**Background**

A builder of die-casting cells needs a heavy payload six-axis robot arm that stands on a shelf, beside or on top of the casting machine. It reaches down past the shelf's edge, takes out hot castings and sets them on a trimming press or pallet. The cells run three shifts. The foundries' own fitters look after the arm, often with little room and only a small crane.

**Goals**

- Carry 270 kg, with its centre up to 300 mm in front of the tool face, at a reach of 3100 mm from the first axis to the wrist centre.
- Set a casting down with the tool face pointing down, 1.2 m below the mounting face and 2 m in front of the first axis.
- Swing at least 160 degrees each way about the first axis.
- Turn at 85 degrees a second or more on the three main axes, and 130 or more on the three wrist axes.
- Return to a taught point within 0.1 mm.
- Hold the full load in any pose when power is lost.
- Let any one motor be changed on the shelf, with the arm propped but not taken apart.

**Constraints**

- Mass: 1700 kg at most, which is what the shelves bear.
- The foot must stand on a pad of 850 by 750 mm, held by M20 bolts. Parts above it may overhang.
- Tool interface: six M10 threads on a 160 mm circle, a 100 mm pilot and a 10 mm dowel hole, to ISO 9409-1.
- Supply: 400 V three-phase. The drives and controller stand in a separate cabinet, outside this order.
- Release-agent spray, dust and air up to 45 °C; protection to IP65.
- Volume: 200 a year.
- A middle-priced machine: cost counts, but a stopped casting cell costs the user more than a modest saving on the arm.

# The design

**Reaching down from a shelf**

The load sets the size of everything. At full reach the payload's centre lies 300 mm beyond the tool face, and I put that face 250 mm from the wrist centre. That makes the payload's lever 3.65 m from J1.

I place the shoulder 800 mm forward of J1 and 600 mm up. The main arm is 1000 mm long. The forearm is 1280 mm long with a 225 mm offset at the elbow, so its diagonal is 1300 mm and the sum is 3100 mm. The alternative is a shoulder only 300 mm forward with longer links. The payload's lever about J2 then grows from 2.85 to 3.35 m, and its torque from 7.5 to 8.9 kN m (270 × 9.81 × lever). The forward shoulder also lets the main arm hang in front of the foot, whose front edge is only 330 mm from J1.

For the low set-down point the wrist must be 1.96 m from J2, and 2.30 m is available. J2 then stands about 106 degrees from upright and J3 about 16 degrees open from square. Both lie well inside their ranges of −40 to +170 and −180 to +80.

**Holding the arm up**

With the links' own weight I estimate 15.1 kN m at J2, 7.1 at J3 and 24.4 tilting J1. The J2 drive, a 7.5 kW servo on a 159:1 cycloidal reducer, gives 6.8 kN m without pause. Alone it would need to be more than twice as strong, so something must balance the arm.

A steel spring is the simple choice. The pull I want is 39 kN with the arm upright and 49 kN with it level, over 212 mm of travel. A spring that flat has a rate of 47 N/mm and is already deflected about 830 mm at the start, which has no place on this turret. Nitrogen does it in a 75 mm bore with a 45 mm rod and a 2 litre vessel strapped on top. At 173 bar on 2827 mm² it pulls 49 kN; at a lever of 178 mm that is 8.7 kN m. J2 is left with 6.4 of its 6.8 kN m.

I expect 320 bar at most, after a fast swing down in a hot shop. Where it holds gas, the barrel is thinnest in its nose, 90 mm outside and 75 mm inside; the hoop stress there is 177 MPa in S355. At the gas ports the wall is thicker, but the holes raise its 114 MPa about 2.5 times, to 285 MPa, so I will cycle the first barrel under pressure. The vessel and its burst disc are rated at 400 bar.

Gas can leak, so the brake must not depend on it. The motor's 110 N m brake gives 110 × 159 = 17.5 kN m at J2, more than the full 15.1. At J3 it gives 19.8.

J1 has a hollow reducer rated for 30 kN m of tilt. Its motor stands off the axis and drives through an 84:26 gear pair, which leaves a 96 mm tube in the middle for the cables. A motor on the axis would push them outside, where a full swing would wrap them round the base.

**Keeping motors and cables off the wrist**

The wrist works in spray and over hot castings. Motors for J5 and J6 out there would put 26 kg at 1.3 m from J3, or 330 N m, and their cables would have to pass J4. I put all three 3 kW wrist motors at the elbow instead. J4 turns the forearm through a hollow reducer. J5 and J6 are driven by two shafts, one inside the other, down the forearm. Bevel gears and spur trains in the fork's cheeks take them to reducers of 121:1 and 81:1. No cable passes J4, so it turns 360 degrees each way.

The price is gears. J5 has six meshes ahead of its reducer, each with about 0.1 mm of backlash. Divided by 121, that is about 0.45 arcmin, or 0.07 mm at the payload's centre. I therefore ask for honed spur flanks and ground spiral bevels, and set each bevel with shims.

The payload asks 270 × 9.81 × 0.55 = 1460 N m of J5, which is rated 1600. The 140 N m left carries the tilting body, which I estimate at 68 kg, as long as its centre stays within 200 mm of the axis.

The harness for the elbow's four motors is three cables in a 42 mm conduit. It crosses J2 and J3 along their axes, so its length hardly changes as they turn. It rolls in its clamps while the leads twist, and the conduit has no bend under 145 mm. The harness ends in three keyed plugs, which hang below the elbow's deck.

**Shapes for two hundred a year**

Base, turret, main arm, elbow housing and tilting body are sand castings in ductile iron. At this volume a pattern and cores pay, while dies would not. Welded boxes would put seams beside the reducer seats, where the load reverses all day. Cores also give the main arm its hollow, with walls of about 16 mm, through which the conduit runs. Most machined faces get 3 mm of stock.

The forearm is A356 aluminium, sand cast too, because iron of the same walls would weigh 2.7 times as much out beyond J3. It is screwed to a steel drive flange with four 10 mm dowels on a 268 mm circle. At J4's peak of 4000 N m each dowel carries 7.5 kN and presses on the aluminium with 62 MPa. Their holes are reamed with the two pieces together, so these remain a pair.

The motor covers and the connector box are 2 mm sheet, laser-cut and folded, which needs no press tools. The J2 cover and the elbow's hood stand 3 mm clear of the raw castings, touch them only at milled pads and have slotted holes. Spur gears are hobbed from 16MnCr5 and case-hardened. Shafts are turned and ground.

I buy the motors, reducers, bearings, seals, bevel gears, gas vessel, rod eyes, conduit fittings and connectors.

**Building and mending it**

The base comes first, then the J1 reducer, the turret, the J2 drive and the main arm. The elbow is built up with its reducers and hung on the arm. The forearm and wrist are finished on a bench and offered up from below. The balancer is pinned on without pressure as soon as the main arm is up, and charged later. The harness and covers go on last.

For service, each wrist motor lifts out upward. The J4 and J5 pinions are 80 mm across and pass through 84 mm holes; the J6 motor slides out of its coupling. The J1 motor brings its pinion with it. At J2 and J3 the conduit is unclamped and moved aside and a sheet cover taken off; a plug in the main arm then gives access to the screw that ties the motor to the reducer's input gear. The arm must be propped first, and at J2 also tied against the gas's pull, since the brake leaves with the motor.

**Against the brief**

- 270 kg at 3100 mm: met at full reach for J1's tilt (24.4 of 30 kN m), on estimated link weights. For torque at J2 it isn't shown yet: 6.4 of 6.8 kN m is too close for an estimate, and the motor's torque under its cover at 45 °C isn't worked out. J3 (7.1 of 7.7) and J4 and J5 (1460 of 1600 N m before the tilting body) are as close. I must weigh the links and redo these sums before release; where one fails, that drive must grow. Near both ends of J2's range the motor alone would miss it for standing still: there it may pass with full load but not dwell. With the main arm hanging at 170 degrees and the forearm stretched level, the gas's lever shrinks to 17 mm, and J2 holds about 7.5 kN m (8.5 of load less 1.0 of gas). With the main arm leaned right back and the forearm stretched forward, the gas works against the drive, and J2 holds about 7.1 kN m (2.0 of load and 5.1 of gas). The controller must therefore apply J2's brake at every stop in those poses; that setting isn't written yet, and must be agreed with the cabinet's supplier. The brake is good for 17.5 kN m against the 7.5 and 7.1, so the arm can dwell there with full load, at the cost of a short wait before the next move. J3's motor gives 7.7 kN m against 7.1, but its reducer has full life only at a mean of 4.9. A cycle that moves mostly with the loaded forearm near level shortens that life. This stays open: I need the buyer's cycle to work out the mean, and above 4.9 the reducer must be a larger one, which would add weight at the elbow; life on three shifts is to be tested.
- Set-down point: met.
- Swing: met, 180 degrees each way.
- Speed: met, 99 degrees a second on the slowest main axis and 150 on the slowest wrist axis.
- Repeatability of 0.1 mm: to be tested. There are no encoders on the joints' output sides, so it rests on gears and reducers. J1's gear pair has 0.12 mm of backlash, or 0.07 mm at the payload's centre at full reach. With J5's 0.07 that can pass 0.1 when the load reverses, so this pair must be made closer before the test.
- Holding without power: met by calculation at J2 and J3, even with no gas, and at J4 and J5 (brakes of 2.0 and 2.4 kN m against about 1.6); to be tested on every axis.
- Motor change on the shelf: met, with the arm propped.
- Mass: about 1500 kg by estimate, met; to be weighed.
- Foot: met, 728 by 650 mm, with eight M20 bolts.
- Tool interface and 400 V supply: met, with six M10 threads on 160 mm, a 100 mm pilot, a 10 mm dowel hole and 400 V motors.
- IP65 and 45 °C: to be tested. The motors and connectors are sealed in themselves; the sheet covers only keep off spray and knocks.
- Price: not costed.

Two more weak spots remain. If the gas is lost, the arm holds but cannot go on working with full load. And the heavy corners of the castings may hide small voids, so I will have the first casting from each pattern cut open.

design.py (build123d, millimetres) builds the pieces and their assembly, and ends with product, the parts list, where each made piece names the folder of its shop programs. Part 1 of 5:

FILE: design.py
"""Shelf-mounted six-axis robot for 270 kg and 3100 mm, with a gas balancer and covered motors."""

import math
from functools import cache
from typing import NamedTuple

from build123d import *


X, Y, Z = Vector(1, 0, 0), Vector(0, 1, 0), Vector(0, 0, 1)
UP = (Align.CENTER, Align.CENTER, Align.MIN)
CUT = Mode.SUBTRACT

# ---------------------------------------------------------------- skeleton
SHOULDER_REACH, SHOULDER_HEIGHT = 800, 600
ARM_LENGTH, ELBOW_OFFSET, FOREARM_LENGTH, FLANGE_REACH = 1000, 225, 1280, 250
SHOULDER_ANGLE, WRIST_ANGLE = 90, 30
SHELF = Vector(0, 0, 946)  # the mounting face above the floor, which the flange touches; all heights below count from that face
J2 = Vector(-SHOULDER_REACH, 0, SHOULDER_HEIGHT)
J3 = J2 - X * ARM_LENGTH
WRIST = J3 - X * ELBOW_OFFSET - Z * FOREARM_LENGTH

# ---------------------------------------------------------------- shop sizes
STOCK = 3  # on cast faces that are machined
CAST_CHAMFER = STOCK + 1  # round such a face where a hand meets its rim; the cutter leaves 1 of it
PLAY, PRESS, BEARING_PRESS = 0.1, 0.04, 0.02  # off a spigot; on a pressed shaft; off a bearing's seat
SHEET, BRACKET = 2, 6
COVER_GAP, SLOT_PLAY = 3, 2  # between a sheet cover and a raw casting, which it touches at milled pads only; each way in its slots
CLEARANCE = {3: 3.4, 5: 5.5, 6: 6.6, 8: 9, 10: 11, 12: 13.5, 16: 17.5}
HEAD = {5: 8.5, 6: 10, 8: 13, 10: 16, 12: 18, 16: 24}  # ISO 4762
COUNTERBORE = {6: 11, 8: 15, 10: 18, 12: 20, 16: 26}
SOCKET = {3: 2, 5: 4, 6: 5, 8: 6, 10: 8, 12: 10, 16: 14}
PITCH = {3: 0.5, 5: 0.8, 6: 1, 8: 1.25, 10: 1.5, 12: 1.75, 16: 2, 20: 2.5}
COUNTERSINK = 2.24  # head of ISO 10642, in diameters
KEYS = {16: (5, 5, 3), 20: (6, 6, 3.5), 22: (6, 6, 3.5), 42: (12, 8, 5), 45: (12, 8, 5), 80: (12, 8, 5)}  # shaft: key's width, height, depth in the shaft


# ---------------------------------------------------------------- ways of drawing
def polar(radius, angle):
    return radius * math.cos(math.radians(angle)), radius * math.sin(math.radians(angle))


def frame(at, z=Z, x=None):
    """A place whose z points along z."""
    z = Vector(z).normalized()
    return Plane(Vector(at), x_dir=x or (X - z * z.X if abs(z.X) < 0.99 else Y), z_dir=z).location


def up(height):
    return Pos(0, 0, height)


def turn(angle):
    return Rot(0, 0, angle)


OVER = Rot(180, 0, 0)


class Bolts(NamedTuple):
    """A circle of screws."""
    count: int
    size: int
    circle: float
    start: float = 0
    omit: tuple = ()

    def on(self, place=Location()):
        return [place * Pos(*polar(self.circle / 2, self.start + 360 * k / self.count)) for k in range(self.count) if k not in self.omit]


def outline(*corners):
    """A face through corners (u, v) or (u, v, radius)."""
    with BuildSketch() as sketch:
        Polygon(*[c[:2] for c in corners], align=None)
        for u, v, radius in (c for c in corners if len(c) > 2):
            fillet(sketch.vertices().sort_by_distance((u, v, 0))[0], radius)
    return sketch.sketch


def oblong(u, v, width, height, radius=0, angle=0):
    """A rectangle about (u, v); a slot if its radius is half its width."""
    with BuildSketch() as sketch:
        with Locations(Pos(u, v) * turn(angle)):
            if 2 * radius >= min(width, height):
                SlotOverall(max(width, height), min(width, height), rotation=90 * (height > width))
            elif radius:
                RectangleRounded(width, height, radius)
            else:
                Rectangle(width, height)
    return sketch.sketch


def belt(d0, d1, reach):
    """The face within a belt round two circles: one on the origin, one so far along x."""
    lean = math.degrees(math.acos((d0 - d1) / 2 / reach))
    (u0, v0), (u1, v1) = polar(d0 / 2, lean), polar(d1 / 2, lean)
    u1 += reach
    with BuildSketch() as sketch:
        with BuildLine():
            ThreePointArc((u0, v0), (-d0 / 2, 0), (u0, -v0))
            Line((u0, -v0), (u1, -v1))
            ThreePointArc((u1, -v1), (reach + d1 / 2, 0), (u1, v1))
            Line((u1, v1), (u0, v0))
        make_face()
    return sketch.sketch


def band(thickness, *line):
    """The section of a folded sheet along its middle line; inside radius one thickness, or 1.5 in plate."""
    radius = thickness * (1 if thickness < 3 else 1.5)
    points = [Vector(*p) for p in line]
    ways = [(b - a).normalized() for a, b in zip(points, points[1:])]
    sides = {1: [], -1: []}
    for point, a, b in zip(points, [ways[0], *ways], [*ways, ways[-1]]):
        across, bend = Z.cross(a + b) * (thickness / 2 / (1 + a.dot(b))), a.cross(b).Z
        for side, corners in sides.items():
            corner = point + across * side
            corners.append((corner.X, corner.Y, radius + thickness * (bend * side < 0)) if abs(bend) > 1e-6 else (corner.X, corner.Y))
    return outline(*sides[-1], *sides[1][::-1])


def slab(face, place, start, end, mode=Mode.ADD):
    """Extrudes a face that is drawn on a place, from start to end along that place's z."""
    extrude(place * up(start) * face, amount=abs(end - start), dir=Plane(place).z_dir * math.copysign(1, end - start), mode=mode)


def along_x(face, x0, x1, mode=Mode.ADD):
    """The face is drawn in y and z."""
    slab(face, Plane.YZ.location, x0, x1, mode)


def along_y(face, y0, y1, mode=Mode.ADD):
    """The face is drawn in x and z."""
    slab(face, Plane.XZ.location, -y0, -y1, mode)


def along_z(face, z0, z1, mode=Mode.ADD):
    slab(face, Location(), z0, z1, mode)


def cast_block(face, y0, y1, radius):
    """A face in x and z, extruded along y, with the edges of both its ends rounded."""
    with BuildPart() as block:
        along_y(face, y0, y1)
        ends = block.edges().group_by(Axis.Y)
        fillet(ends[0] + ends[-1], radius)
    return block.part


def rod(d, start, end, *places, mode=Mode.ADD):
    """A cylinder from start to end along the z of each place."""
    with Locations(*[place * up(min(start, end)) for place in places or [Location()]]):
        Cylinder(d / 2, abs(end - start), align=UP, mode=mode)


def spun(*corners, place=Location(), mode=Mode.ADD):
    """Revolves corners (radius, z) or (radius, z, fillet) about the z of a place."""
    revolve(place * Plane.XZ.location * outline(*corners), Plane(place).location.z_axis, mode=mode)


def steps(start, *lands, edge=0.5, inside=False):
    """The line (radius, z) of a turned face from its start through lands (diameter, up to z), with its outer corners chamfered. A pair of diameters is a cone."""
    out, line, z0 = -1 if inside else 1, [], start
    ends = [d if isinstance(d, tuple) else (d, d) for d, _ in lands]
    for k, ((d0, d1), (_, z1)) in enumerate(zip(ends, lands)):
        before, after = (ends[n][end] if 0 <= n < len(lands) else -out * 1e6 for n, end in ((k - 1, 1), (k + 1, 0)))
        low, high = (d0 == d1 > 0 and out * (d0 - other) > 3 * edge > 0 and other != 0 for other in (before, after))
        line += [(d0 / 2 - out * edge, z0), (d0 / 2, z0 + edge)] if low else [(d0 / 2, z0)] * (d0 != before)
        line += [(d1 / 2, z1 - edge), (d1 / 2 - out * edge, z1)] if high else [(d1 / 2, z1)]
        z0 = z1
    return line


class Turned(NamedTuple):
    """A round piece along z: its outer and inner lines, and its threads (diameter, pitch, from, to, male)."""
    outer: list
    inner: list
    threads: tuple = ()


def turned(start, outside, inside=(), edge=0.5, threads=()):
    return Turned(steps(start, *outside, edge=edge), steps(start, *(inside or [(0, outside[-1][1])]), edge=edge, inside=True), threads)


def revolved(shape):
    spun(*shape.outer, *shape.inner[::-1])


class Drilling(NamedTuple):
    """A hole whose mouth lies at a place, with z pointing out of it."""
    place: Location
    d: float
    depth: float
    pitch: float = 0  # tapped
    sink: float = 0  # countersunk
    reamed: bool = False


def tapped(places, size, depth, pitch=None):
    return [Drilling(place, size, depth, pitch or PITCH[size]) for place in places]


def drilled(places, d, depth, sink=0, reamed=False):
    return [Drilling(place, d, depth, 0, sink, reamed) for place in places]


def cleared(places, size, depth, sunk=False):
    return drilled(places, CLEARANCE[size], depth, COUNTERSINK * size * sunk)


def ports(places, depth, size=10, thread=14):
    """For plugs: drilled through into a room, and tapped at the mouth."""
    return [*tapped(places, size, thread), *drilled(places, round(size - PITCH[size], 1), depth)]


def zero_mark(place):
    """A dimple that lines up with its fellow across a joint. The two give the motor's turn, and its absolute encoder the rest."""
    return drilled([place], 3, 2)


def drill(holes):
    tools = [Solid.make_cylinder(h.d / 2, h.depth + 2).moved(h.place * up(-h.depth)) for h in holes]
    add(tools, mode=CUT)
    if cones := [Solid.make_cone(h.d / 4, h.sink / 2 + 0.5, h.sink / 2 + 0.5 - h.d / 4).moved(h.place * up(h.d / 4 - h.sink / 2)) for h in holes if h.sink]:
        add(cones, mode=CUT)


def slots(places, way):
    """Slots for M6 through a sheet, drawn out along a way."""
    d = CLEARANCE[6]
    for place in places:
        slab(oblong(0, 0, d + 2 * SLOT_PLAY, d, d / 2), frame(place.position, Plane(place).z_dir, way), -SHEET - 1, 1, CUT)


class Seat(NamedTuple):
    """A milled round face, bore or counterbore: its floor lies at a place, with z toward the spindle. What lies within inner is left alone."""
    place: Location
    d: float
    depth: float
    inner: float = 0
    fit: bool = False  # H7, with a lead-in chamfer


class Flat(NamedTuple):
    """A milled flat field, length along the x of its place."""
    place: Location
    length: float
    width: float
    depth: float = STOCK + 1


LEAD_IN, CUTTER_CORNER = 1, 10


def slot(*flats):
    """Cuts each of these fields with round ends."""
    for floor, length, width, depth in flats:
        slab(oblong(0, 0, length, width, width / 2), floor, 0, depth, CUT)


def mill(cuts):
    for cut in cuts:
        if isinstance(cut, Flat):
            slab(oblong(0, 0, cut.length, cut.width, CUTTER_CORNER), cut.place, 0, cut.depth, CUT)
        else:
            r, top = cut.d / 2, cut.depth
            mouth = [(r, top - LEAD_IN), (r + LEAD_IN, top)] if cut.fit else [(r, top)]
            spun((cut.inner / 2, 0), (r, 0), *mouth, (cut.inner / 2, top), place=cut.place, mode=CUT)


def keyway_top(bore):
    """From the axis to the top of the keyway in a hub."""
    width, height, depth = KEYS[bore]
    return bore / 2 + height - depth + 0.3


def hub_keyway(bore, z0, z1):
    along_z(oblong(keyway_top(bore) / 2, 0, keyway_top(bore), KEYS[bore][0]), z0, z1, CUT)


class Key(NamedTuple):
    """A parallel key on the +x side of a shaft along z."""
    shaft: int
    z: float
    length: float

    def floor(self):
        return frame((self.shaft / 2 - KEYS[self.shaft][2], 0, self.z), X, Z)


def key_shape(key, mode=Mode.ADD, place=None):
    width, height, _ = KEYS[key.shaft]
    slab(oblong(0, 0, key.length, width, width / 2), place or key.floor(), 0, height, mode)


class Teeth(NamedTuple):
    module: float
    count: int

    @property
    def backlash(self):
        """Each tooth is so much thinner than half the pitch."""
        return 0.02 * self.module

    @property
    def radius(self):
        return self.module * self.count / 2

    @property
    def tip(self):
        return 2 * (self.radius + self.module)


def meshed(angle, teeth, other, line=0):
    """How the other gear stands in mesh with one at this angle, if it lies from that one along the line."""
    return (line + 180 + (180 - (angle - line) * teeth.count) / other.count) % (360 / other.count)


def flank(teeth, spread=1):
    """Points (height over the pitch circle, half the tooth's angle) up a 20 degree involute. On a bevel gear's back cone the teeth lie on a circle that is spread times as large."""
    pressure, pitch = math.radians(20), teeth.radius * spread
    base = pitch * math.cos(pressure)
    first, last = (math.sqrt(max((pitch + height * teeth.module) / base, 1) ** 2 - 1) for height in (-1.25, 1))
    foot = (math.pi * teeth.module / 2 - teeth.backlash) / (2 * pitch) + math.tan(pressure) - pressure
    rolls = [first + (last - first) * k / 6 for k in range(7)]
    return [(base * math.hypot(1, roll) - pitch, spread * math.degrees(foot - roll + math.atan(roll))) for roll in rolls]


def involute(teeth):
    """The outline of a spur gear with a tooth on +x."""
    points, root, edges = flank(teeth), teeth.radius - 1.25 * teeth.module, []
    for k in range(teeth.count):
        at, following = 360 * k / teeth.count, 360 * (k + 1) / teeth.count
        rising, falling, beyond = ([Vector(polar(teeth.radius + height, middle + way * half)) for height, half in points] for middle, way in ((at, -1), (at, 1), (following, -1)))
        gap = [falling[0], *[foot.normalized() * root for foot in (falling[0], beyond[0]) if foot.length > root + 0.01], beyond[0]]
        edges += [Edge.make_spline(rising), Edge.make_line(rising[-1], falling[-1]), Edge.make_spline(falling[::-1]), *map(Edge.make_line, gap, gap[1:])]
    return Face(Wire(edges))


# ---------------------------------------------------------------- standard parts
@cache
def cap_screw(size, length):
    """ISO 4762."""
    with BuildPart() as screw:
        r, head = size / 2, HEAD[size] / 2
        spun((0, -length), (r - 0.6, -length), (r, 0.6 - length), (r, 0), (head, 0), (head, 0.9 * size), (head - 0.1 * size, size), (0, size))
        hexagon(SOCKET[size], 0.45 * size, size, CUT)
    return screw.part


@cache
def sunk_screw(size, length):
    """ISO 10642."""
    with BuildPart() as screw:
        r, head = size / 2, COUNTERSINK * size / 2
        spun((0, -length), (0.8 * r, -length), (r, 0.1 * size - length), (r, r - head), (head, 0), (0, 0))
        hexagon(0.65 * size, -0.44 * size, 0, CUT)
    return screw.part


@cache
def button_screw(size, length):
    """ISO 7380."""
    with BuildPart() as screw:
        r, head, high = size / 2, {3: 2.85, 5: 4.75, 6: 5.25}[size], 0.55 * size
        spun((0, -length), (r - 0.6, -length), (r, 0.6 - length), (r, 0), (head, 0), (head, 0.55 * high, 0.3 * high), (0.45 * head, high), (0, high))
        hexagon(0.6 * size, 0.3 * high, high, CUT)
    return screw.part


def hexagon(across, z0, z1, mode=Mode.ADD):
    along_z(outline(*[polar(across / math.sqrt(3), 60 * k) for k in range(6)]), z0, z1, mode)


@cache
def sleeve(inner, outer, length):
    """A plain ring on z = 0: bearing rings, seals and caps."""
    with BuildPart() as ring:
        revolved(turned(0, [(outer, length)], [(inner, length)], edge=0.3))
    return ring.part


@cache
def bearing_rings(bore, outside, width, race):
    """Inner and outer ring."""
    if race:
        return sleeve(bore, race, width), sleeve(race + 0.1, outside, width)
    race, low, high = round(bore + 0.32 * (outside - bore), 1), 0.3 * width, 0.7 * width
    with BuildPart() as inner:
        revolved(Turned(steps(0, (race, low), (race - 1.5, high), (race, width), edge=0), steps(0, (bore, width), edge=0.3, inside=True)))
    with BuildPart() as outer:
        revolved(Turned(steps(0, (outside, width), edge=0.3), steps(0, (race + 0.1, low + 0.05), (race - 1.4, high - 0.05), (race + 0.1, width), edge=0)))
    return inner.part, outer.part


class Bearing(NamedTuple):
    bore: float
    outside: float
    width: float
    race: float = 0

    @property
    def seat(self):
        return self.outside - BEARING_PRESS

    def rings(self):
        return bearing_rings(*self)


B6204, B6206, B6209, B6804, B61912 = Bearing(20, 47, 14), Bearing(30, 62, 16), Bearing(45, 85, 19), Bearing(20, 32, 7), Bearing(60, 85, 13)
NU1014 = Bearing(70, 110, 20, 80)  # it comes apart, and its rollers slide along
SEAL_RACE, RACE_SEAL = (45, 52, 22), (72, 8)  # a hardened ring on a soft shaft, and the lip seal that runs on it
LIP = 0.6  # by which a seal's lip is smaller than its shaft
SHIM = 0.5  # as drawn; each is picked to suit from a set in steps of 0.05


@cache
def o_ring(bore, cord):
    with BuildPart() as ring:
        Torus((bore + cord) / 2, cord / 2)
    return ring.part


def shim_ring(bore, outside):
    """DIN 988."""
    with BuildPart() as ring:
        revolved(turned(0, [(outside, SHIM)], [(bore + 0.1, SHIM)], edge=0))
    return ring.part


def dowel(d, length):
    """ISO 2338."""
    with BuildPart() as pin:
        revolved(turned(0, [(d, length)], edge=0.1 * d))
    return pin.part


def make_key(key):
    with BuildPart() as part:
        key_shape(key, place=Location())
    return part.part


@cache
def set_screw(size, length):
    """ISO 4026."""
    with BuildPart() as screw:
        revolved(turned(-length, [(size, 0)], edge=0.6))
        hexagon(size / 2, -0.39 * length, 0, CUT)
    return screw.part


CLINCH_HOLE = 8.7


def make_clinch_nut():
    with BuildPart() as nut:
        revolved(turned(-0.9, [(CLINCH_HOLE, 0), (11, 4)], [(6, 4)], edge=0))
    return nut.part


LOCK_WASHER, LUG_THICKNESS, LUG_MOUTH = 0.7, 1, (24, 0, 3.5)


def make_earth_lug():
    """A crimped ring terminal for M6, its lead toward +x."""
    with BuildPart() as lug:
        along_z(oblong(4, 0, 20, 12, 6), 0, LUG_THICKNESS)
        rod(6.4, -12, 0, frame(LUG_MOUTH, X))
        drill(cleared([up(LUG_THICKNESS)], 6, LUG_THICKNESS))
    return lug.part


# ---------------------------------------------------------------- servo motors
class Motor(NamedTuple):
    """Flange face on z = 0, shaft toward -z, plugs toward +x."""
    name: str
    square: float
    flange: float
    pilot: float
    bolts: Bolts
    shaft: int
    reach: float  # of the shaft
    end_screw: int
    key: Key
    stator: float  # where each part ends
    brake: float
    encoder: float
    rotor: float  # diameter
    plug_reach: float

    def plugs(self):
        """The mouths of the power plug and of the signal plug."""
        return [frame((self.plug_reach, y, self.brake + 17), X) for y in (-22, 22)]


SHAFT_SHOULDER, PILOT_HEIGHT = 7, 4
MAIN_MOTOR = Motor("AC servo motor 180 frame, IP67, 400 V 7.5 kW, 48 N m at 1500 rpm, 128 N m and 3000 rpm at most, with shaft seal, 24 V 110 N m brake, thermal protector and absolute encoder",
                   180, 18, 114.3, Bolts(4, 12, 200, 45), 42, 79, 12, Key(42, -45, 56), 225, 305, 345, 104, 66)
WRIST_MOTOR = Motor("AC servo motor 130 frame, IP67, 400 V 3 kW, 19 N m at 1500 rpm, 57 N m and 3100 rpm at most, with shaft seal, 24 V 20 N m brake, thermal protector and absolute encoder",
                    130, 12, 110, Bolts(4, 8, 145, 45), 22, 50, 8, Key(22, -28, 32), 148, 198, 232, 74, 60)


def motor_body(motor, z0, z1):
    """The square frame, fluted at the corners for the screws and their driver."""
    along_z(oblong(0, 0, motor.square, motor.square, motor.square / 4), z0, z1)
    rod(HEAD[motor.bolts.size] + 10, z0, z1, *motor.bolts.on(), mode=CUT)


def make_motor_stator(motor):
    with BuildPart() as stator:
        motor_body(motor, motor.flange, motor.stator)
        along_z(oblong(0, 0, motor.square, motor.square, motor.square / 5.5), 0, motor.flange)
        rod(motor.pilot - PLAY, -PILOT_HEIGHT, 0)
        rod(motor.rotor + 2, 29.95, motor.stator - 19.95, mode=CUT)
        rod(motor.shaft + 8.1, -PILOT_HEIGHT, motor.stator, mode=CUT)
        drill(cleared(motor.bolts.on(up(motor.flange)), motor.bolts.size, motor.flange))
    return stator.part


def make_motor_rotor(motor):
    with BuildPart() as rotor:
        journal = motor.shaft + 8
        revolved(turned(-motor.reach, [(motor.shaft, -SHAFT_SHOULDER), (journal, 30), (motor.rotor, motor.stator - 20), (journal, motor.brake - 10), (12, motor.brake + 12)]))
        key_shape(motor.key)
        drill(tapped([up(-motor.reach) * OVER], motor.end_screw, 2.5 * motor.end_screw))
    return rotor.part


def make_motor_brake(motor):
    with BuildPart() as brake:
        motor_body(motor, motor.stator, motor.brake)
        rod(motor.shaft + 9, motor.stator, motor.brake, mode=CUT)
    return brake.part


def make_motor_encoder(motor):
    with BuildPart() as encoder:
        revolved(turned(motor.brake, [(88, motor.encoder)], edge=2))
        for plug, d in zip(motor.plugs(), (28, 20)):
            rod(d, -40, 0, plug)
        rod(13, motor.brake, motor.brake + 14, mode=CUT)
    return encoder.part


# ---------------------------------------------------------------- cycloidal reducers with their own main bearings
class Reducer(NamedTuple):
    """Output face on z = 0, the rest below it."""
    name: str
    outside: float
    flange: tuple  # depth of its two faces
    spigot: float
    length: float
    carrier: float
    case_bolts: Bolts
    sunk: bool  # the case screws lie in counterbores
    output_bolts: Bolts
    sleeve: float  # the input's journal
    ratio: float
    neck: float = 0  # of the case in front of its flange, if that differs from the spigot

    def screw_seat(self):
        return -self.flange[0] - self.sunk * (self.case_bolts.size + 1)

    def o_ring(self):
        return up(-self.flange[1] - 12)

    def o_ring_bore(self):
        return self.spigot - 6


R1 = Reducer("hollow cycloidal reducer 486 mm, 4900 N m, tilting moment 30 kN m, ratio 47", 486, (52, 85), 420, 140, 345, Bolts(16, 12, 462, 11.25), True, Bolts(16, 16, 310, 45, (0, 1, 15)), 136, 47, 440)
R2 = Reducer("cycloidal reducer 395 mm, 7000 N m, ratio 159", 395, (35, 75), 340, 170, 300, Bolts(20, 12, 370, 9), False, Bolts(18, 16, 180), 66, 159)
R3 = Reducer("cycloidal reducer 325 mm, 4900 N m, ratio 180", 325, (8, 55), 265, 137, 240, Bolts(16, 12, 295, 11.25), True, R2.output_bolts, 66, 180)
R4 = Reducer("hollow cycloidal reducer 310 mm, 1600 N m, ratio 56", 310, (5, 48), 240, 100, 205, Bolts(12, 10, 276, 15), True, Bolts(10, 12, 160), 80, 56)
R5 = Reducer("cycloidal reducer 224 mm, 1600 N m, ratio 121", 224, (4, 38), 178, 91, 160, Bolts(16, 8, 202), True, Bolts(12, 12, 126, 15), 36, 121)
R6 = Reducer("cycloidal reducer 190 mm, 1000 N m, ratio 81", 190, (6, 36), 150, 80, 125, Bolts(12, 8, 171, 15), True, Bolts(8, 10, 74, 22.5), 38, 81)
J6_DOWELS, DOWEL_DEPTH = Bolts(2, 12, 100), 13  # they clock the flange, and take what its screws' grip leaves of the peak torque
SEAL_WIDTH, SEAL_SECTION, O_RING_CORD = 10, 8, 3.55
COLLAR = 10  # the input's thrust collar, near the back of the carrier
OUTPUT_THREAD = 2.2  # diameters


def make_reducer_case(r):
    with BuildPart() as case:
        front, (top, bottom), middle = min(r.flange[0], 8), r.flange, r.length / 2
        groove = r.o_ring().position.Z
        outside = [(r.spigot - PLAY, groove - 2.5), (r.o_ring_bore(), groove + 2.5), (r.spigot - PLAY, -bottom), (r.outside, -top)] + [(r.neck or r.spigot, -front)] * (top > front)
        inside = [(r.carrier + 0.2, -middle - 8), (r.carrier - 12, -middle + 8), (r.carrier + 0.2, -front - SEAL_WIDTH), (r.carrier + 2 * SEAL_SECTION, -front)]
        revolved(Turned(steps(-r.length, *outside, edge=1), steps(-r.length, *inside, edge=0)))
        drill(cleared(r.case_bolts.on(up(-top)), r.case_bolts.size, bottom - top))
        if r.sunk:
            rod(COUNTERBORE[r.case_bolts.size], r.screw_seat(), -top, *r.case_bolts.on(), mode=CUT)
    return case.part


def make_reducer_carrier(r, mouth):
    """mouth: the bore in the output face (diameter, depth)."""
    with BuildPart() as carrier:
        middle, back = r.length / 2, 1 - r.length
        outside = [(r.carrier - PLAY, -middle - 8.05), (r.carrier - 12.1, -middle + 8.05), (r.carrier - PLAY, 0)]
        inside = [(r.sleeve + 0.1, back + 8.95), (r.sleeve + 10.2, back + 9.05 + COLLAR), (r.sleeve + 0.1, -mouth[1]), (mouth[0], 0)]
        revolved(Turned(steps(back, *outside, edge=1), steps(back, *inside, edge=0)))
        drill(tapped(r.output_bolts.on(), r.output_bolts.size, OUTPUT_THREAD * r.output_bolts.size))
    return carrier.part


def reducer_seal(r):
    return sleeve(r.carrier - LIP, r.carrier + 2 * SEAL_SECTION, SEAL_WIDTH)


def seal_place(r):
    return up(-min(r.flange[0], 8) - SEAL_WIDTH)


def input_lands(r, end):
    """The input's journal with its collar, from the back of the reducer to end."""
    return [(r.sleeve, 10 - r.length), (r.sleeve + 10, 10 + COLLAR - r.length), (r.sleeve, end)]


INPUT_WEB = 41  # under the head of the screw that holds an input on its motor


def make_keyed_input(r, motor_depth):
    """The input gear of a solid reducer, bored for a main motor whose flange lies so far behind the output face."""
    with BuildPart() as gear:
        back, shaft_end = SHAFT_SHOULDER - motor_depth, MAIN_MOTOR.reach - motor_depth
        revolved(turned(back, input_lands(r, shaft_end + INPUT_WEB), [(MAIN_MOTOR.shaft, shaft_end + 3), (CLEARANCE[12], shaft_end + INPUT_WEB)]))
        hub_keyway(MAIN_MOTOR.shaft, back, shaft_end + 3)
    return gear.part


# ---------------------------------------------------------------- gears
# The wrist's gears lie in oil. The spur gears run at 12 m/s at most; the mitre gears, at up to 14.3 m/s, have ground spiral teeth.
J1_PINION_TEETH, J1_GEAR_TEETH = Teeth(3, 26), Teeth(3, 84)
SPUR, J4_TEETH, J4_IDLER_TEETH, J5_IDLER_TEETH, IDLER_TEETH = (Teeth(2.5, count) for count in (30, 54, 64, 27, 38))
SPUR_WIDTH = 16


def rim(teeth, width=SPUR_WIDTH):
    """The lands of a blank that become teeth, chamfered so that they slide into mesh."""
    return [((teeth.tip - 2, teeth.tip), 1), (teeth.tip, width - 1), ((teeth.tip, teeth.tip - 2), width)]


class Gear(NamedTuple):
    """A spur gear: teeth from z = 0 to width, on a turned blank."""
    teeth: Teeth
    width: float
    blank: Turned
    keyed: int = 0


def spur_gear(gear):
    with BuildPart() as wheel:
        revolved(gear.blank)
        with BuildSketch() as gaps:
            Circle(gear.teeth.tip / 2 + 2)
            add(involute(gear.teeth), mode=CUT)
        extrude(gaps.sketch, gear.width, mode=CUT)
        if gear.keyed:
            hub_keyway(gear.keyed, gear.blank.outer[0][1], gear.blank.outer[-1][1])
    return wheel.part


# An idler's pin stands on a foot that is screwed down across the train, where the tooth forces act; a pilot in a blind hole locates it. x of its seat lies along the train
IDLER_PILOT, IDLER_PILOT_LENGTH, IDLER_FOOT, IDLER_FOOT_WIDTH, IDLER_FOOT_HEIGHT = 16, 8, 68, 27, 8
IDLER_FOOT_SPOTS = [Pos(0, v) for v in (-24, 24)]


def idler_pilots(seats):
    depth = IDLER_PILOT_LENGTH + 1
    return [Seat(seat * up(-depth), IDLER_PILOT, depth, 0, True) for seat in seats]


def idler_threads(seats):
    return tapped([seat * spot for seat in seats for spot in IDLER_FOOT_SPOTS], 8, 14)


class Bevel(NamedTuple):
    """One of a pair of mitre gears: apex on the origin, back face at z = mounting."""
    teeth: Teeth
    face: float
    bore: int
    hub: float
    mounting: float
    hand: int  # 1 right, -1 left


SPIRAL, BEVEL_PRESS = 20, 0.02  # at this angle the teeth push a gear on to its shoulder, whichever way it turns; on its shaft


def make_bevel(bevel):
    with BuildPart() as wheel:
        m, r, slant = bevel.teeth.module, bevel.teeth.radius, math.sqrt(0.5)
        near = 1 - bevel.face * slant / r
        cone = lambda height, size=1: ((r + height * slant) * size, (r - height * slant) * size)
        root, tip = -1.25 * m, m
        back = cone(root)[1] + 2
        spun((bevel.bore / 2, cone(root, near)[1]), cone(root, near), cone(root), (cone(root)[0], back), (bevel.hub / 2, back), (bevel.hub / 2, bevel.mounting), (bevel.bore / 2, bevel.mounting))
        points, sections = flank(bevel.teeth, 1 / slant), []
        for size in (near + 0.01, (1 + 2 * near) / 3, (2 + near) / 3, 0.99):
            twist = bevel.hand * math.degrees(math.tan(math.radians(SPIRAL)) / slant * math.log(size / math.sqrt(near)))
            rays = [[Vector(*polar(cone(height)[0], way * half), cone(height)[1]) for height, half in [(root - 0.4, points[0][1]), *points]] for way in (-1, 1)]
            left, right = ([(ray * (2 * r * size / (ray.X + ray.Z))).rotate(Axis.Z, twist) for ray in side] for side in rays)
            sections.append(Wire([Edge.make_line(left[0], left[1]), Edge.make_spline(left[1:]), Edge.make_line(left[-1], right[-1]),
                                  Edge.make_spline(right[:0:-1]), Edge.make_line(right[1], right[0]), Edge.make_line(right[0], left[0])]))
        with PolarLocations(0, bevel.teeth.count):
            add(Solid.make_loft(sections))
        hub_keyway(bevel.bore, 0, bevel.mounting)
    return wheel.part


# ---------------------------------------------------------------- base, about J1 on the mounting face
PLATE_FRONT, PLATE_REAR, PLATE_HALF, PLATE_CORNER, PLATE_HEIGHT = -330, 398, 325, 90, 37
J1_FACE = 290
J1, J1_SEAT = up(J1_FACE), J1_FACE - R1.flange[1]  # the reducer's flange lies sunk in the bell's top
BELL_TOP, BELL_MOUTH, FOOT_RELIEF, FOOT = 236, R1.outside / 2 + 3, 5, 170
BELL = [(345, PLATE_HEIGHT - 1), (302, PLATE_HEIGHT + 25, 24), (296, 140, 260), (267, 222, 40), (BELL_MOUTH + 4, BELL_TOP)]  # the blend at its foot runs out in an arch on the plate's sides
BELL_ROOM = [(284, -10), (277, 120, 240), (269, 167, 12), (232, 167, 8), (232, 115, 14), (0, 115)]
GREASE_FLOOR = 135
DUCT_HALF, DUCT_TOP, DUCT_END, DUCT_WALL = 110, 209, 400, 22
SIDE_PAD_HALF, SIDE_PAD_TOP = 165, 178
FEED_HAUNCH, HAUNCH_ANGLES = [(240, 169), (282, 169), (282, 105)], (70, 110)  # in the bell: they feed the reducer's seat from the side pad
HAUNCH_WIDTH = 50
STOP_LUG = [(247, 200), (247, 249, 6), (322, 249, 10), (368, 200)]
ANCHORS = [(x, side * y) for side in (1, -1) for x, y in ((-280, 205), (-210, 275), (348, 205), (278, 275))]  # for M20 bolts
JACKING = [(-135, -312), *[(x, side * y) for side in (1, -1) for x, y in ((-316, 130), (200, 300), (380, 130))]]
DUCT_SCREWS = [frame((DUCT_END, y, z), X) for y in (-99, 99) for z in (70, 185)]
TUBE_OUTSIDE, TUBE_BORE, TUBE_TOP, TUBE_FLANGE = 110, 96, 378, 10
TUBE_BOLTS = Bolts(4, 6, 140, 45)
MAIN_LEADS, WRIST_LEADS, EARTH_LEAD = (15, 8), (10, 8), 5  # power and encoder
HARNESS, HARNESS_LEADS = 34, [(13, 10.5, -118), (18, 8, 0), (15, 9.5, 150)]  # four encoders, the wrist's power, J3's power: diameter, and where each lies in the bundle
RISERS = [(HARNESS, 8, -26, 74), (MAIN_LEADS[0], 14, 22, 74), (MAIN_LEADS[1], 32, 0, 92), (MAIN_LEADS[0], -10, 0, 74), (MAIN_LEADS[1], -28, 0, 58), (EARTH_LEAD, -12, 38, 74)]  # diameter, x and y in J1, z in the duct
TRUNK_CLAMP, TRUNK_CLAMP_HALF, CLAMP_FOOT, CLAMP_TAB = Pos(150, 0, BELL_ROOM[-1][1]) * OVER, 50, 6, 12
TRUNK_CLAMP_SCREWS = [TRUNK_CLAMP * Pos(0, way * (TRUNK_CLAMP_HALF + CLAMP_TAB)) for way in (1, -1)]
BASE_EARTH = Pos(150, -90, BELL_ROOM[-1][1]) * OVER  # reached through the duct
DRAIN_REACH = 302
J1_DRAIN = turn(45) * frame((DRAIN_REACH, 0, GREASE_FLOOR + 10), X)
GAUGE_PAD = -264
BASE_FEET = [(x, y) for x in (PLATE_FRONT + FOOT / 2, PLATE_REAR - FOOT / 2) for y in (FOOT / 2 - PLATE_HALF, PLATE_HALF - FOOT / 2)]
BASE_MILLING = [
    *[Flat(frame((x, y, 0), -Z), FOOT + 12, FOOT + 12) for x, y in BASE_FEET],
    Seat(up(J1_SEAT), R1.outside + 4, STOCK + 1, 380),
    Seat(up(GREASE_FLOOR + 10), R1.spigot, J1_SEAT - GREASE_FLOOR - 10, 370, True),
    Seat(up(GREASE_FLOOR), 176, STOCK + 1, 80),
    Seat(up(GREASE_FLOOR - 22), TUBE_OUTSIDE, 22, 0, True),
    *[Seat(Pos(x, y, PLATE_HEIGHT - 2), 44, 5) for x, y in ANCHORS]]
BASE_CLAMPS = tapped([Pos(x, y, PLATE_HEIGHT + 3) for x, y in JACKING], 10, PLATE_HEIGHT + 2)
BASE_HOLES = [
    *tapped(R1.case_bolts.on(up(J1_SEAT)), 12, 28), *tapped(TUBE_BOLTS.on(up(GREASE_FLOOR)) + TRUNK_CLAMP_SCREWS, 6, 12), *tapped(DUCT_SCREWS, 8, 20),
    *drilled([Pos(x, y, PLATE_HEIGHT - 2) for x, y in ANCHORS], 24, PLATE_HEIGHT),
    *tapped([frame((GAUGE_PAD - 18, 0, 222), -X)], 8, 12), *zero_mark(Pos(GAUGE_PAD, 0, BELL_TOP)), *tapped([BASE_EARTH], 6, 11), *ports([J1_DRAIN], DRAIN_REACH - R1.spigot / 2 + 10, 20, 22)]


@cache
def base_casting():
    with BuildPart() as base:
        plan = oblong((PLATE_FRONT + PLATE_REAR) / 2, 0, PLATE_REAR - PLATE_FRONT, 2 * PLATE_HALF, PLATE_CORNER)
        spun((0, PLATE_HEIGHT - 1), *BELL, (0, BELL_TOP))
        along_z(oblong(0, 0, 900, 900), FOOT_RELIEF, PLATE_HEIGHT)
        for x, y in BASE_FEET:
            along_z(oblong(x + math.copysign(20, x), y + math.copysign(20, y), FOOT + 40, FOOT + 40, 25), -STOCK, FOOT_RELIEF)
        along_z(plan, -STOCK, BELL_TOP + STOCK, Mode.INTERSECT)
        rod(48, PLATE_HEIGHT, 2 * PLATE_HEIGHT, *[Pos(x, y) for x, y in ANCHORS], mode=CUT)  # room for the bolts' washers
        along_x(outline((-DUCT_HALF, 20), (DUCT_HALF, 20), (DUCT_HALF, DUCT_TOP, 10), (-DUCT_HALF, DUCT_TOP, 10)), 200, DUCT_END)
        along_z(oblong(0, 260, 2 * SIDE_PAD_HALF, 120, 12), 20, SIDE_PAD_TOP)
        along_y(outline(*STOP_LUG), -DUCT_HALF + 2, -50)
        along_z(oblong(GAUGE_PAD + 2, 0, 40, 36, 4), 192, BELL_TOP)
        spun((0, -10), *BELL_ROOM, mode=CUT)
        chamfer(base.edges().group_by(Axis.Z)[0], CAST_CHAMFER)
        for angle in HAUNCH_ANGLES:
            slab(outline(*FEED_HAUNCH), turn(angle) * Plane.XZ.location, -HAUNCH_WIDTH / 2, HAUNCH_WIDTH / 2)
        along_x(oblong(0, (DUCT_TOP + PLATE_HEIGHT - DUCT_WALL) / 2, 2 * (DUCT_HALF - DUCT_WALL), DUCT_TOP - PLATE_HEIGHT - DUCT_WALL - 4, 15), 250, DUCT_END, CUT)
        rod(42, BELL_ROOM[-2][0] - 8 - DRAIN_REACH, 0, J1_DRAIN)
        spun((0, 100), (TUBE_OUTSIDE / 2 - STOCK, 100), (TUBE_OUTSIDE / 2 - STOCK, GREASE_FLOOR + STOCK), (82, GREASE_FLOOR + STOCK), (86, GREASE_FLOOR - 2), (R1.spigot / 2 - STOCK, GREASE_FLOOR - 2, 8),
             (R1.spigot / 2 - STOCK, J1_SEAT + STOCK), (BELL_MOUTH - 4, J1_SEAT + STOCK), (BELL_MOUTH - 2, J1_SEAT), (BELL_MOUTH, J1_SEAT), (BELL_MOUTH, 250), (0, 250), mode=CUT)
        along_y(outline((0, 204), (38, 245), (-38, 245)), -300, 1 - BELL_MOUTH, CUT)  # notch for the lifting sling, which drains the recess
    return base.part


def make_base():
    with BuildPart() as base:
        add(base_casting())
        mill(BASE_MILLING)
        drill(BASE_CLAMPS + BASE_HOLES)
    return base.part


TUBE_GROOVE = -9
CABLE_TUBE = turned(-18, [(TUBE_OUTSIDE - PLAY, TUBE_GROOVE - 2.5), (TUBE_OUTSIDE - 6, TUBE_GROOVE + 2.5), (TUBE_OUTSIDE - PLAY, 0), (160, TUBE_FLANGE), (TUBE_OUTSIDE, TUBE_TOP - GREASE_FLOOR)],
                    [(TUBE_BORE, TUBE_TOP - GREASE_FLOOR)], edge=0.5)
CABLE_TUBE_HOLES = cleared(TUBE_BOLTS.on(up(TUBE_FLANGE)), 6, TUBE_FLANGE, sunk=True)


def make_cable_tube():
    with BuildPart() as tube:
        revolved(CABLE_TUBE)
        drill(CABLE_TUBE_HOLES)
    return tube.part


def cable_clamp(half, *cables):
    """A split block on a foot on z = 0, for cables (diameter, y, z) that run along x. Its two halves are drawn in one"""
    with BuildPart() as clamp:
        top = max(z + d / 2 for d, _, z in cables) + 8
        along_z(oblong(0, 0, 24, 2 * (half + CLAMP_TAB + 10), 6), 0, CLAMP_FOOT)
        along_x(outline((-half, 1), (half, 1), (half, top, 8), (-half, top, 8)), -10, 10)
        for d, y, z in cables:
            rod(d + 0.2, -12, 12, frame((0, y, z), X), mode=CUT)
        drill(cleared([Pos(0, way * (half + CLAMP_TAB), CLAMP_FOOT) for way in (1, -1)], 6, CLAMP_FOOT))
    return clamp.part


def make_trunk_clamp():
    return cable_clamp(TRUNK_CLAMP_HALF, *[(d, -y, TRUNK_CLAMP.position.Z - z) for d, _, y, z in RISERS])


# the connector box, about the middle of its front face at the level of the mounting face
BOX_GASKET, BOX_LENGTH, BOX_HALF, BOX_BOTTOM, BOX_TOP, BOX_FLAP = 2, 378, 195, 4, 209, 138
BOX = Pos(DUCT_END + 0.85 * BOX_GASKET, 0, 0)
BOX_WINDOW = oblong(0, 115, 160, 130, 15)
BOX_SCREWS = [*[frame((BOX_FLAP - 16, side * BOX_HALF, z), Y * side) for side in (1, -1) for z in (45, 175)], *[Pos(BOX_LENGTH - 22, y, BOX_TOP) for y in (-130, 130)]]
POWER_SOCKET, SIGNAL_SOCKET = (frame((BOX_LENGTH, y, 120), X, Z) for y in (-85, 25))
SOCKET_WINDOW, SOCKET_BOLTS = (112, 36), [Pos(u, v) for u in (-65, 65) for v in (-16, 16)]
EARTH = frame((BOX_LENGTH, -150, 45), X, Y)
BOX_NUTS = [*[place * up(-2 * SHEET) * OVER for place in BOX_SCREWS], EARTH]
BOARD_LENGTH, BOARD_WIDTH, BOARD_THICKNESS, BOARD_PLUG, BOARD_RISE = 110, 70, 1.6, 44, 10
BATTERY_CASE, CASE_LENGTH, CASE_WIDTH, CASE_HEIGHT, CASE_WALL = Pos(200, 120, BOX_BOTTOM + SHEET), 150, 100, 52, 3  # keeps the board dry
CASE_POSTS = [Pos(u * (CASE_LENGTH / 2 - 7), v * (CASE_WIDTH / 2 - 7)) for u in (-1, 1) for v in (-1, 1)]
CASE_GLAND = frame((CASE_LENGTH / 2, 0, 38), X)
BOARD = BATTERY_CASE * up(BOARD_RISE)
BOARD_HOLES = [(u * (BOARD_LENGTH / 2 - 5), v * (BOARD_WIDTH / 2 - 5)) for u in (-1, 1) for v in (-1, 1)]
CASE_THREADS = [*tapped([Pos(u, v, BOARD_RISE) for u, v in BOARD_HOLES], 3, 7), *tapped([post * end for post in CASE_POSTS for end in (OVER, up(CASE_HEIGHT))], 5, 12)]
CELL_HOLDERS, HOLDER_PEGS = [(12, 12), (12, -12)], [(-2.75, -6), (-49.25, 6)]  # Keystone 2460, from its plus pin


def make_box_chassis():
    with BuildPart() as chassis:
        half, side, top = SHEET / 2, BOX_HALF - SHEET, BOX_TOP - SHEET
        back = [(BOX_LENGTH - half, BOX_BOTTOM + half), (BOX_LENGTH - half, top - half), (BOX_LENGTH - 40, top - half)]
        along_y(band(SHEET, (half, top), (half, BOX_BOTTOM + half), *back), SHEET - side, side - SHEET)
        for way in (1, -1):  # room for the bends of the side flaps
            along_z(oblong(0, way * side, 28, 16), 0, BOX_TOP, CUT)
        along_z(band(SHEET, (BOX_FLAP, half - side), (half, half - side), (half, side - half), (BOX_FLAP, side - half)), 22, top - 8)
        along_x(BOX_WINDOW, 0, SHEET, CUT)
        drill(cleared([BOX.inverse() * place * up(SHEET + 1.7) for place in DUCT_SCREWS], 8, SHEET))
        drill(drilled([place * up(-SHEET) for place in BOX_SCREWS], CLINCH_HOLE, SHEET))
        for socket in (POWER_SOCKET, SIGNAL_SOCKET):
            slab(oblong(0, 0, *SOCKET_WINDOW, 3), socket, -SHEET, 0, CUT)
            drill(cleared([socket * spot for spot in SOCKET_BOLTS], 5, SHEET))
        drill(drilled([EARTH], CLINCH_HOLE, SHEET))
        drill(cleared([BATTERY_CASE * post for post in CASE_POSTS], 5, SHEET))
    return chassis.part


def make_box_hood():
    with BuildPart() as hood:
        side, top = BOX_HALF - SHEET / 2, BOX_TOP - SHEET / 2
        along_x(band(SHEET, (-side, BOX_BOTTOM), (-side, top), (side, top), (side, BOX_BOTTOM)), 0, BOX_LENGTH)
        drill(cleared(BOX_SCREWS, 6, SHEET))
    return hood.part


def make_box_gasket():
    with BuildPart() as gasket:
        along_x(oblong(0, 118, 2 * DUCT_HALF, 176, 10), -BOX_GASKET, 0)
        along_x(BOX_WINDOW, -BOX_GASKET, 0, CUT)
        drill(cleared([Pos(-DUCT_END, 0, 0) * place for place in DUCT_SCREWS], 8, BOX_GASKET))
    return gasket.part


def make_panel_socket():
    """Housing and insert of a heavy-duty rectangular connector, size 24B, on the outside of a panel."""
    with BuildPart() as socket:
        along_z(oblong(0, 0, 144, 46, 5), 0, 8)
        along_z(oblong(0, 0, 118, 43, 5), 8, 29)
        along_z(oblong(0, 0, SOCKET_WINDOW[0] - 4, SOCKET_WINDOW[1] - 2, 3), -22, 0)
        along_z(oblong(0, 0, 106, 33, 3), 12, 29, CUT)
        drill(tapped([spot * OVER for spot in SOCKET_BOLTS], 5, 8))
    return socket.part


def make_battery_case():
    with BuildPart() as case:
        along_z(oblong(0, 0, CASE_LENGTH, CASE_WIDTH, 7), 0, CASE_HEIGHT)
        along_z(oblong(0, 0, CASE_LENGTH - 2 * CASE_WALL, CASE_WIDTH - 2 * CASE_WALL, 4), CASE_WALL, CASE_HEIGHT, CUT)
        rod(12, 0, CASE_HEIGHT, *CASE_POSTS)
        rod(8, 0, BOARD_RISE, *[Pos(u, v) for u, v in BOARD_HOLES])
        rod(16, 0, 18, CASE_GLAND)
        rod(4.2, -CASE_WALL, 18, CASE_GLAND, mode=CUT)
        drill(CASE_THREADS)
    return case.part


def make_battery_lid():
    with BuildPart() as lid:
        along_z(oblong(0, 0, CASE_LENGTH, CASE_WIDTH, 7), 0, CASE_WALL)
        drill(cleared([post * up(CASE_WALL) for post in CASE_POSTS], 5, CASE_WALL))
    return lid.part


def make_battery_board():
    with BuildPart() as board:
        along_z(oblong(0, 0, BOARD_LENGTH, BOARD_WIDTH), 0, BOARD_THICKNESS)
        drill(drilled([Pos(u, v, BOARD_THICKNESS) for u, v in BOARD_HOLES], 3.2, BOARD_THICKNESS))
        drill(drilled([Pos(x + u, y + v, BOARD_THICKNESS) for x, y in CELL_HOLDERS for u, v in HOLDER_PEGS], 2.65, BOARD_THICKNESS))
    return board.part


# ---------------------------------------------------------------- the two clevises of the balancer
ARM_INNER, CARRIER_RECESS = -220, 5
OUTPUT_Y = ARM_INNER - CARRIER_RECESS
BALANCER_Y, EAR_OUTER, EAR_INNER, FAR_EAR_INNER, FAR_EAR_OUTER = -330, -406, -366, -294, -236
REAR_PIVOT, LUG = Vector(163, BALANCER_Y, 668), Vector(-25, BALANCER_Y, 182)  # the lug: from J2
EAR_RADIUS, PIN_HEAD, PIN_JOURNAL, PIN_END, SPACER_BOSS = 55, 50, 40, -264, 64


def on_y(x, y, z, way=-1):
    return frame((x, y, z), Y * way, X)


def clevis_milling(pivot):
    return [Seat(on_y(pivot.X, EAR_OUTER, pivot.Z), 104, STOCK + 1),
            Seat(on_y(pivot.X, FAR_EAR_INNER, pivot.Z), PIN_HEAD - 1, STOCK + 1),
            Seat(on_y(pivot.X, EAR_INNER + 2, pivot.Z), PIN_HEAD, EAR_INNER + 2 - EAR_OUTER, 0, True),
            Seat(on_y(pivot.X, PIN_END, pivot.Z), PIN_JOURNAL, PIN_END - FAR_EAR_INNER, 0, True)]


def clevis_holes(pivot):
    return tapped([on_y(pivot.X, PIN_END, pivot.Z)], 12, 42)


def drill_point(pivot):
    """The floor of the far ear's bore."""
    r = PIN_JOURNAL / 2 - 0.2
    spun((0, 0), (r, 0), (0, -r / math.tan(math.radians(59))), place=on_y(pivot.X, PIN_END, pivot.Z), mode=CUT)


# ---------------------------------------------------------------- turret, about J1 on the mounting face
SKIRT_RADIUS, TUB_RADIUS, TUB_WALL, TUB_BOTTOM, TUB_FLOOR, TUB_TOP = 240, 265, 20, 312, 364, 518
NOSE_NEAR, NOSE_FAR, NOSE_WALL, RING_RADIUS, J2_SEAT_RADIUS = -110, 90, 20, 215, 204
NOSE = [(-200, TUB_BOTTOM), (-330, TUB_BOTTOM, 60), (-480, 394, 200), (-800, 394), (-800, 600), (-712, 790), (-500, 715, 300), (-310, 668, 90), (-250, TUB_TOP + 6), (-200, TUB_TOP - 5)]
NOSE_ROOM = [(-190, 366), (-330, 366, 30), (-480, 416, 60), (-672, 416, 8), (-582, 520, 150), (-582, 676, 150), (-634, 739, 6), (-500, 692), (-325, 648, 70), (-270, 505, 20), (-190, 480)]
MOTOR_PAD_POCKET, LIFTING_FLAT = (180, 222), J2.Z + RING_RADIUS - 6
GUSSET, GUSSET_Y = [(-250, TUB_FLOOR - 2), (-250, 512), (-226, 512), (-166, 448), (-30, TUB_FLOOR + 6), (-30, TUB_FLOOR - 2)], (75, 95)  # carry the nose's walls over the J1 screws
NOSE_PORT = frame((J2.X + RING_RADIUS, 30, J2.Z), X)  # for the J2 motor's leads
J2_LEADS_Z, J2_LEADS_APART = 440, (11, -11)

J2_PLUG = on_y(J2.X, -50, J2.Z) * turn(240) * frame((RING_RADIUS, 0, 0), X)  # grease goes in through the arm, through the reducer and out here
NOSE_DRAIN = oblong(-476, 8, 56, 14, 7)
LEAD_CLAMP, LEAD_CLAMP_HALF = Pos(-221, 0, TUB_FLOOR), 16
LEAD_CLAMP_SCREWS = [LEAD_CLAMP * Pos(0, way * (LEAD_CLAMP_HALF + CLAMP_TAB)) for way in (1, -1)]
SHELF_BOTTOM, SHELF_TOP, SHELF_FRONT, EAR_PLATE = 388, 408, -150, 25
REAR_EAR = [(SHELF_FRONT - 5, SHELF_BOTTOM), (88, SHELF_BOTTOM, 25), (160, 514, 80), (216, 655), (163, 668), (122, 704), (-60, 545, 260), (SHELF_FRONT - 5, 518)]
FAR_EAR = [(26, SHELF_BOTTOM + 4), (84, SHELF_BOTTOM + 4), (158, 514, 80), (216, 655), (163, 668), (112, 686), (80, 570, 120), (-10, TUB_TOP - 1), (-64, TUB_TOP - 4), (-64, 504), (50, 490)]
EAR_TIE = [(63, SHELF_BOTTOM + 2), (86, SHELF_BOTTOM + 2), (158, 516), (190, 602), (162, 602), (138, 526)]  # the wall that closes the bracket behind
EAR_WINDOW, EAR_WINDOW_D = (-8, 510), 94
FORK_PADS, FORK_PAD_Y, FORK_PAD_Z = (-137, 137), 280, 342  # for the transport forks' brackets
J1_MOTOR_ANGLE, J1_MOTOR_FACE = 45, 395
J1_MOTOR = turn(J1_MOTOR_ANGLE) * Pos(J1_PINION_TEETH.radius + J1_GEAR_TEETH.radius, 0, J1_MOTOR_FACE)
J1_GEAR_BOTTOM, J1_GEAR_WIDTH, J1_SCREW_SEAT, TUBE_SEAL = 318, 24, 335, (130, 12)
TUBE_BOSS, TUBE_BOSS_TOP = 144, TUB_FLOOR + 6  # lifts the tube's seal out of the water on the tub's floor
J2_OUTPUT = on_y(J2.X, OUTPUT_Y, J2.Z)
J2_MOTOR_Y = -5
J2_MOTOR = on_y(J2.X, J2_MOTOR_Y, J2.Z, 1)
J1_COVER_HALF, J1_COVER_DEPTH, J1_COVER_BACK, J1_COVER_HEIGHT, J1_COVER_FOOT = 122, 97, 136, 385, 24
J1_COVER_SCREWS = [J1_MOTOR * Pos(u, side * (J1_COVER_HALF + 14)) for u in (-25, 45) for side in (1, -1)]
J2_COVER_HALF, J2_COVER_TOP, J2_COVER_KNEE, J2_COVER_BOTTOM, J2_COVER_KEEL = 135, 135, -156, -217, 39
J2_COVER_START, J2_COLLAR_END, J2_COVER_END = NOSE_FAR + 6, NOSE_FAR + 26, 350
J2_COLLAR_WALL = 18  # the collar under the cover is cored out to a rim
J2_PAD_Y, J2_PAD_LENGTH = (J2_COVER_START + J2_COLLAR_END) / 2, 24
J2_HOOD_SCREWS = [Pos(J2.X + u, J2_PAD_Y, J2.Z + J2_COVER_TOP) for u in (-100, 100)]
J2_TRAY_SCREWS = [frame((J2.X + u, J2_PAD_Y, J2.Z + J2_COVER_BOTTOM), -Z) for u in (-18, 18)]
J2_COVER_PADS = [Flat(place * up(-SHEET), J2_PAD_LENGTH + 2 * CUTTER_CORNER, J2_COLLAR_END - J2_COVER_START + 2) for place in J2_HOOD_SCREWS + J2_TRAY_SCREWS]
J2_SEAM_SCREWS = [frame((J2.X + side * J2_COVER_HALF, y, J2.Z - 132), X * side) for side in (1, -1) for y in (212, 318)]
STOP_PAD = on_y(-700, NOSE_NEAR, 362) * turn(12)
CONDUIT_Z, HARNESS_PORT = 464, 58  # a 34 mm plug passes beside the other two leads, whichever comes last
TURRET_FITTING, FITTING_SPOTS = on_y(70, EAR_OUTER, CONDUIT_Z) * turn(180), [Pos(0, v) for v in (-39, 39)]
TURRET_BRACKET = frame((SHELF_FRONT, -300, 458), -X, -Y)
TURRET_BRACKET_SCREWS = [TURRET_BRACKET * Pos(-6, v) for v in (-28, 28)]
TURRET_EARTH, J1_FILL = Pos(-104, 48, TUB_FLOOR), Pos(-100, -45, TUB_FLOOR)
TUB_STIFFENER, TUB_STIFFENER_Y = [(-96, TUB_FLOOR - 2), (-96, TUB_TOP - 2), (10, TUB_TOP - 2), (104, 596), (150, 596), (110, TUB_FLOOR - 2)], -222  # under the far ear
TUB_PORT = on_y(RISERS[0][1], -TUB_RADIUS, CONDUIT_Z)  # for the harness
DOG_SEAT = turn(128) * frame((290, 0, 300), X)  # for the dog with which a user limits J1
CAP_BOLTS = Bolts(6, 6, 76, 30)
TURRET_MILLING = [
    Seat(J1 * OVER, R1.carrier, CARRIER_RECESS, 250, True),
    Seat(up(TUBE_BOSS_TOP - TUBE_SEAL[1]), TUBE_SEAL[0], TUBE_SEAL[1], 0, True),
    Flat(J1_MOTOR, 2 * J1_COVER_DEPTH + 10, 2 * (J1_COVER_HALF + J1_COVER_FOOT) + 10),
    Seat(J1_MOTOR * up(-8), MAIN_MOTOR.pilot, 8, 0, True),
    *[Seat(place, COUNTERBORE[16], STOCK) for place in R1.output_bolts.on(up(J1_SCREW_SEAT))],
    Seat(J2_OUTPUT * up(-R2.flange[1]), 420, STOCK + 1, 320),
    Seat(J2_OUTPUT * up(-R2.length - 3), R2.spigot, R2.length + 3 - R2.flange[1], 296, True),
    Seat(J2_MOTOR, 240, STOCK + 1, 96),
    Seat(J2_MOTOR * up(-8), MAIN_MOTOR.pilot, 8, 0, True),
    *clevis_milling(REAR_PIVOT)]
TURRET_CLAMPS = [
    *drilled([Pos(*polar(206, angle), TUB_FLOOR) for angle in (120, 145, 215, 235, 310, 340)], 8, TUB_FLOOR - J1_FACE + CARRIER_RECESS),  # drains
    *tapped([STOP_PAD * Pos(u, -4) for u in (-16, 16)], 10, 28),
    *drilled([on_y(-400, y, z, way) for y, way in ((NOSE_NEAR, -1), (NOSE_FAR, 1)) for z in (470, 630)], 6.8, NOSE_WALL)]  # for cable ties
TURRET_HOLES = [
    *cleared(R1.output_bolts.on(up(J1_SCREW_SEAT)), 16, J1_SCREW_SEAT - J1_FACE),
    *tapped(MAIN_MOTOR.bolts.on(J1_MOTOR), 12, 26), *tapped(MAIN_MOTOR.bolts.on(J2_MOTOR), 12, 26),
    *tapped(R2.case_bolts.on(J2_OUTPUT * up(-R2.flange[1])), 12, 26),
    *tapped(J1_COVER_SCREWS + LEAD_CLAMP_SCREWS + [TURRET_FITTING * spot for spot in FITTING_SPOTS], 6, 14), *tapped([TURRET_EARTH], 6, 11), *tapped([J1_FILL], 10, 18), *tapped([pad.place for pad in J2_COVER_PADS], 6, 14),
    *tapped([on_y(x + u, side * FORK_PAD_Y, FORK_PAD_Z, side) for side in (1, -1) for x in FORK_PADS for u in (-29, 29)], 16, 28),
    *tapped([on_y(u, side * FORK_PAD_Y, 328, side) for side in (1, -1) for u in (-25, 25)], 10, 18),
    *tapped([on_y(120, EAR_OUTER - STOCK, z) for z in (576, 606)], 10, 18),
    *tapped([Pos(J2.X, -70, LIFTING_FLAT)], 16, 24), *tapped(TURRET_BRACKET_SCREWS, 8, 18), *ports([J2_PLUG], RING_RADIUS - R2.spigot / 2 + 11),
    *tapped([DOG_SEAT * Pos(v, 0) for v in (-20, 20)], 12, 20), *tapped([on_y(J2.X, -98, J2.Z) * turn(281) * frame((RING_RADIUS, 0, 0), X)], 10, 14),
    *zero_mark(frame((-SKIRT_RADIUS, 0, 299), -X)), *zero_mark(frame((J2.X + 205, -132, J2.Z), X)),
    *tapped(CAP_BOLTS.on(on_y(REAR_PIVOT.X, EAR_OUTER, REAR_PIVOT.Z)), 6, 14), *clevis_holes(REAR_PIVOT)]


def j2_cover_line(inset):
    """The tray of the shoulder motor's cover about J2, so far inside its outer faces: from its left side down and round to its right."""
    side, bottom = J2_COVER_HALF - SHEET - inset, J2_COVER_BOTTOM + inset
    return [(-side, J2_COVER_KNEE + inset / 2), (inset / 3 - J2_COVER_KEEL, bottom), (J2_COVER_KEEL - inset / 3, bottom), (side, J2_COVER_KNEE + inset / 2)]


def j2_collar(inset, corner):
    """The outline of the collar that carries that cover."""
    tray, top = j2_cover_line(inset), J2_COVER_TOP - inset
    return Pos(J2.X, J2.Z) * outline(*[(*p, corner) for p in (*tray, (tray[-1][0], top), (tray[0][0], top))])


@cache
def balancer_bracket():
    with BuildPart() as bracket:
        along_z(outline((SHELF_FRONT, -150), (SHELF_FRONT, EAR_OUTER, 80), (230, EAR_OUTER), (230, -150)), SHELF_BOTTOM, 730)
        along_z(outline((SHELF_FRONT + EAR_PLATE, -140), (SHELF_FRONT + EAR_PLATE, EAR_OUTER + EAR_PLATE, 52), (240, EAR_OUTER + EAR_PLATE), (240, -140)), SHELF_TOP, 730, CUT)
        along_y(outline(*REAR_EAR), EAR_OUTER - 1, -140, Mode.INTERSECT)
        along_y(outline(*FAR_EAR), FAR_EAR_INNER + 4, FAR_EAR_OUTER - 4)
        along_y(outline(*EAR_TIE), EAR_OUTER + 2, -205)
        pivot = on_y(REAR_PIVOT.X, 0, REAR_PIVOT.Z, 1)
        rod(2 * EAR_RADIUS, EAR_OUTER, EAR_INNER, pivot)
        rod(100, EAR_OUTER - STOCK, EAR_OUTER, pivot)
        rod(2 * EAR_RADIUS, FAR_EAR_INNER, FAR_EAR_OUTER + 6, pivot)
        rod(SPACER_BOSS, FAR_EAR_INNER - STOCK, FAR_EAR_INNER, pivot)
        rod(EAR_WINDOW_D, EAR_OUTER - 1, EAR_OUTER + EAR_PLATE + 1, on_y(EAR_WINDOW[0], 0, EAR_WINDOW[1], 1), mode=CUT)
        rod(HARNESS_PORT, -EAR_PLATE - 1, 1, TURRET_FITTING, mode=CUT)
        along_y(oblong(120, 591, 28, 60, 14), EAR_OUTER - STOCK, EAR_OUTER + 2)
    return bracket.part
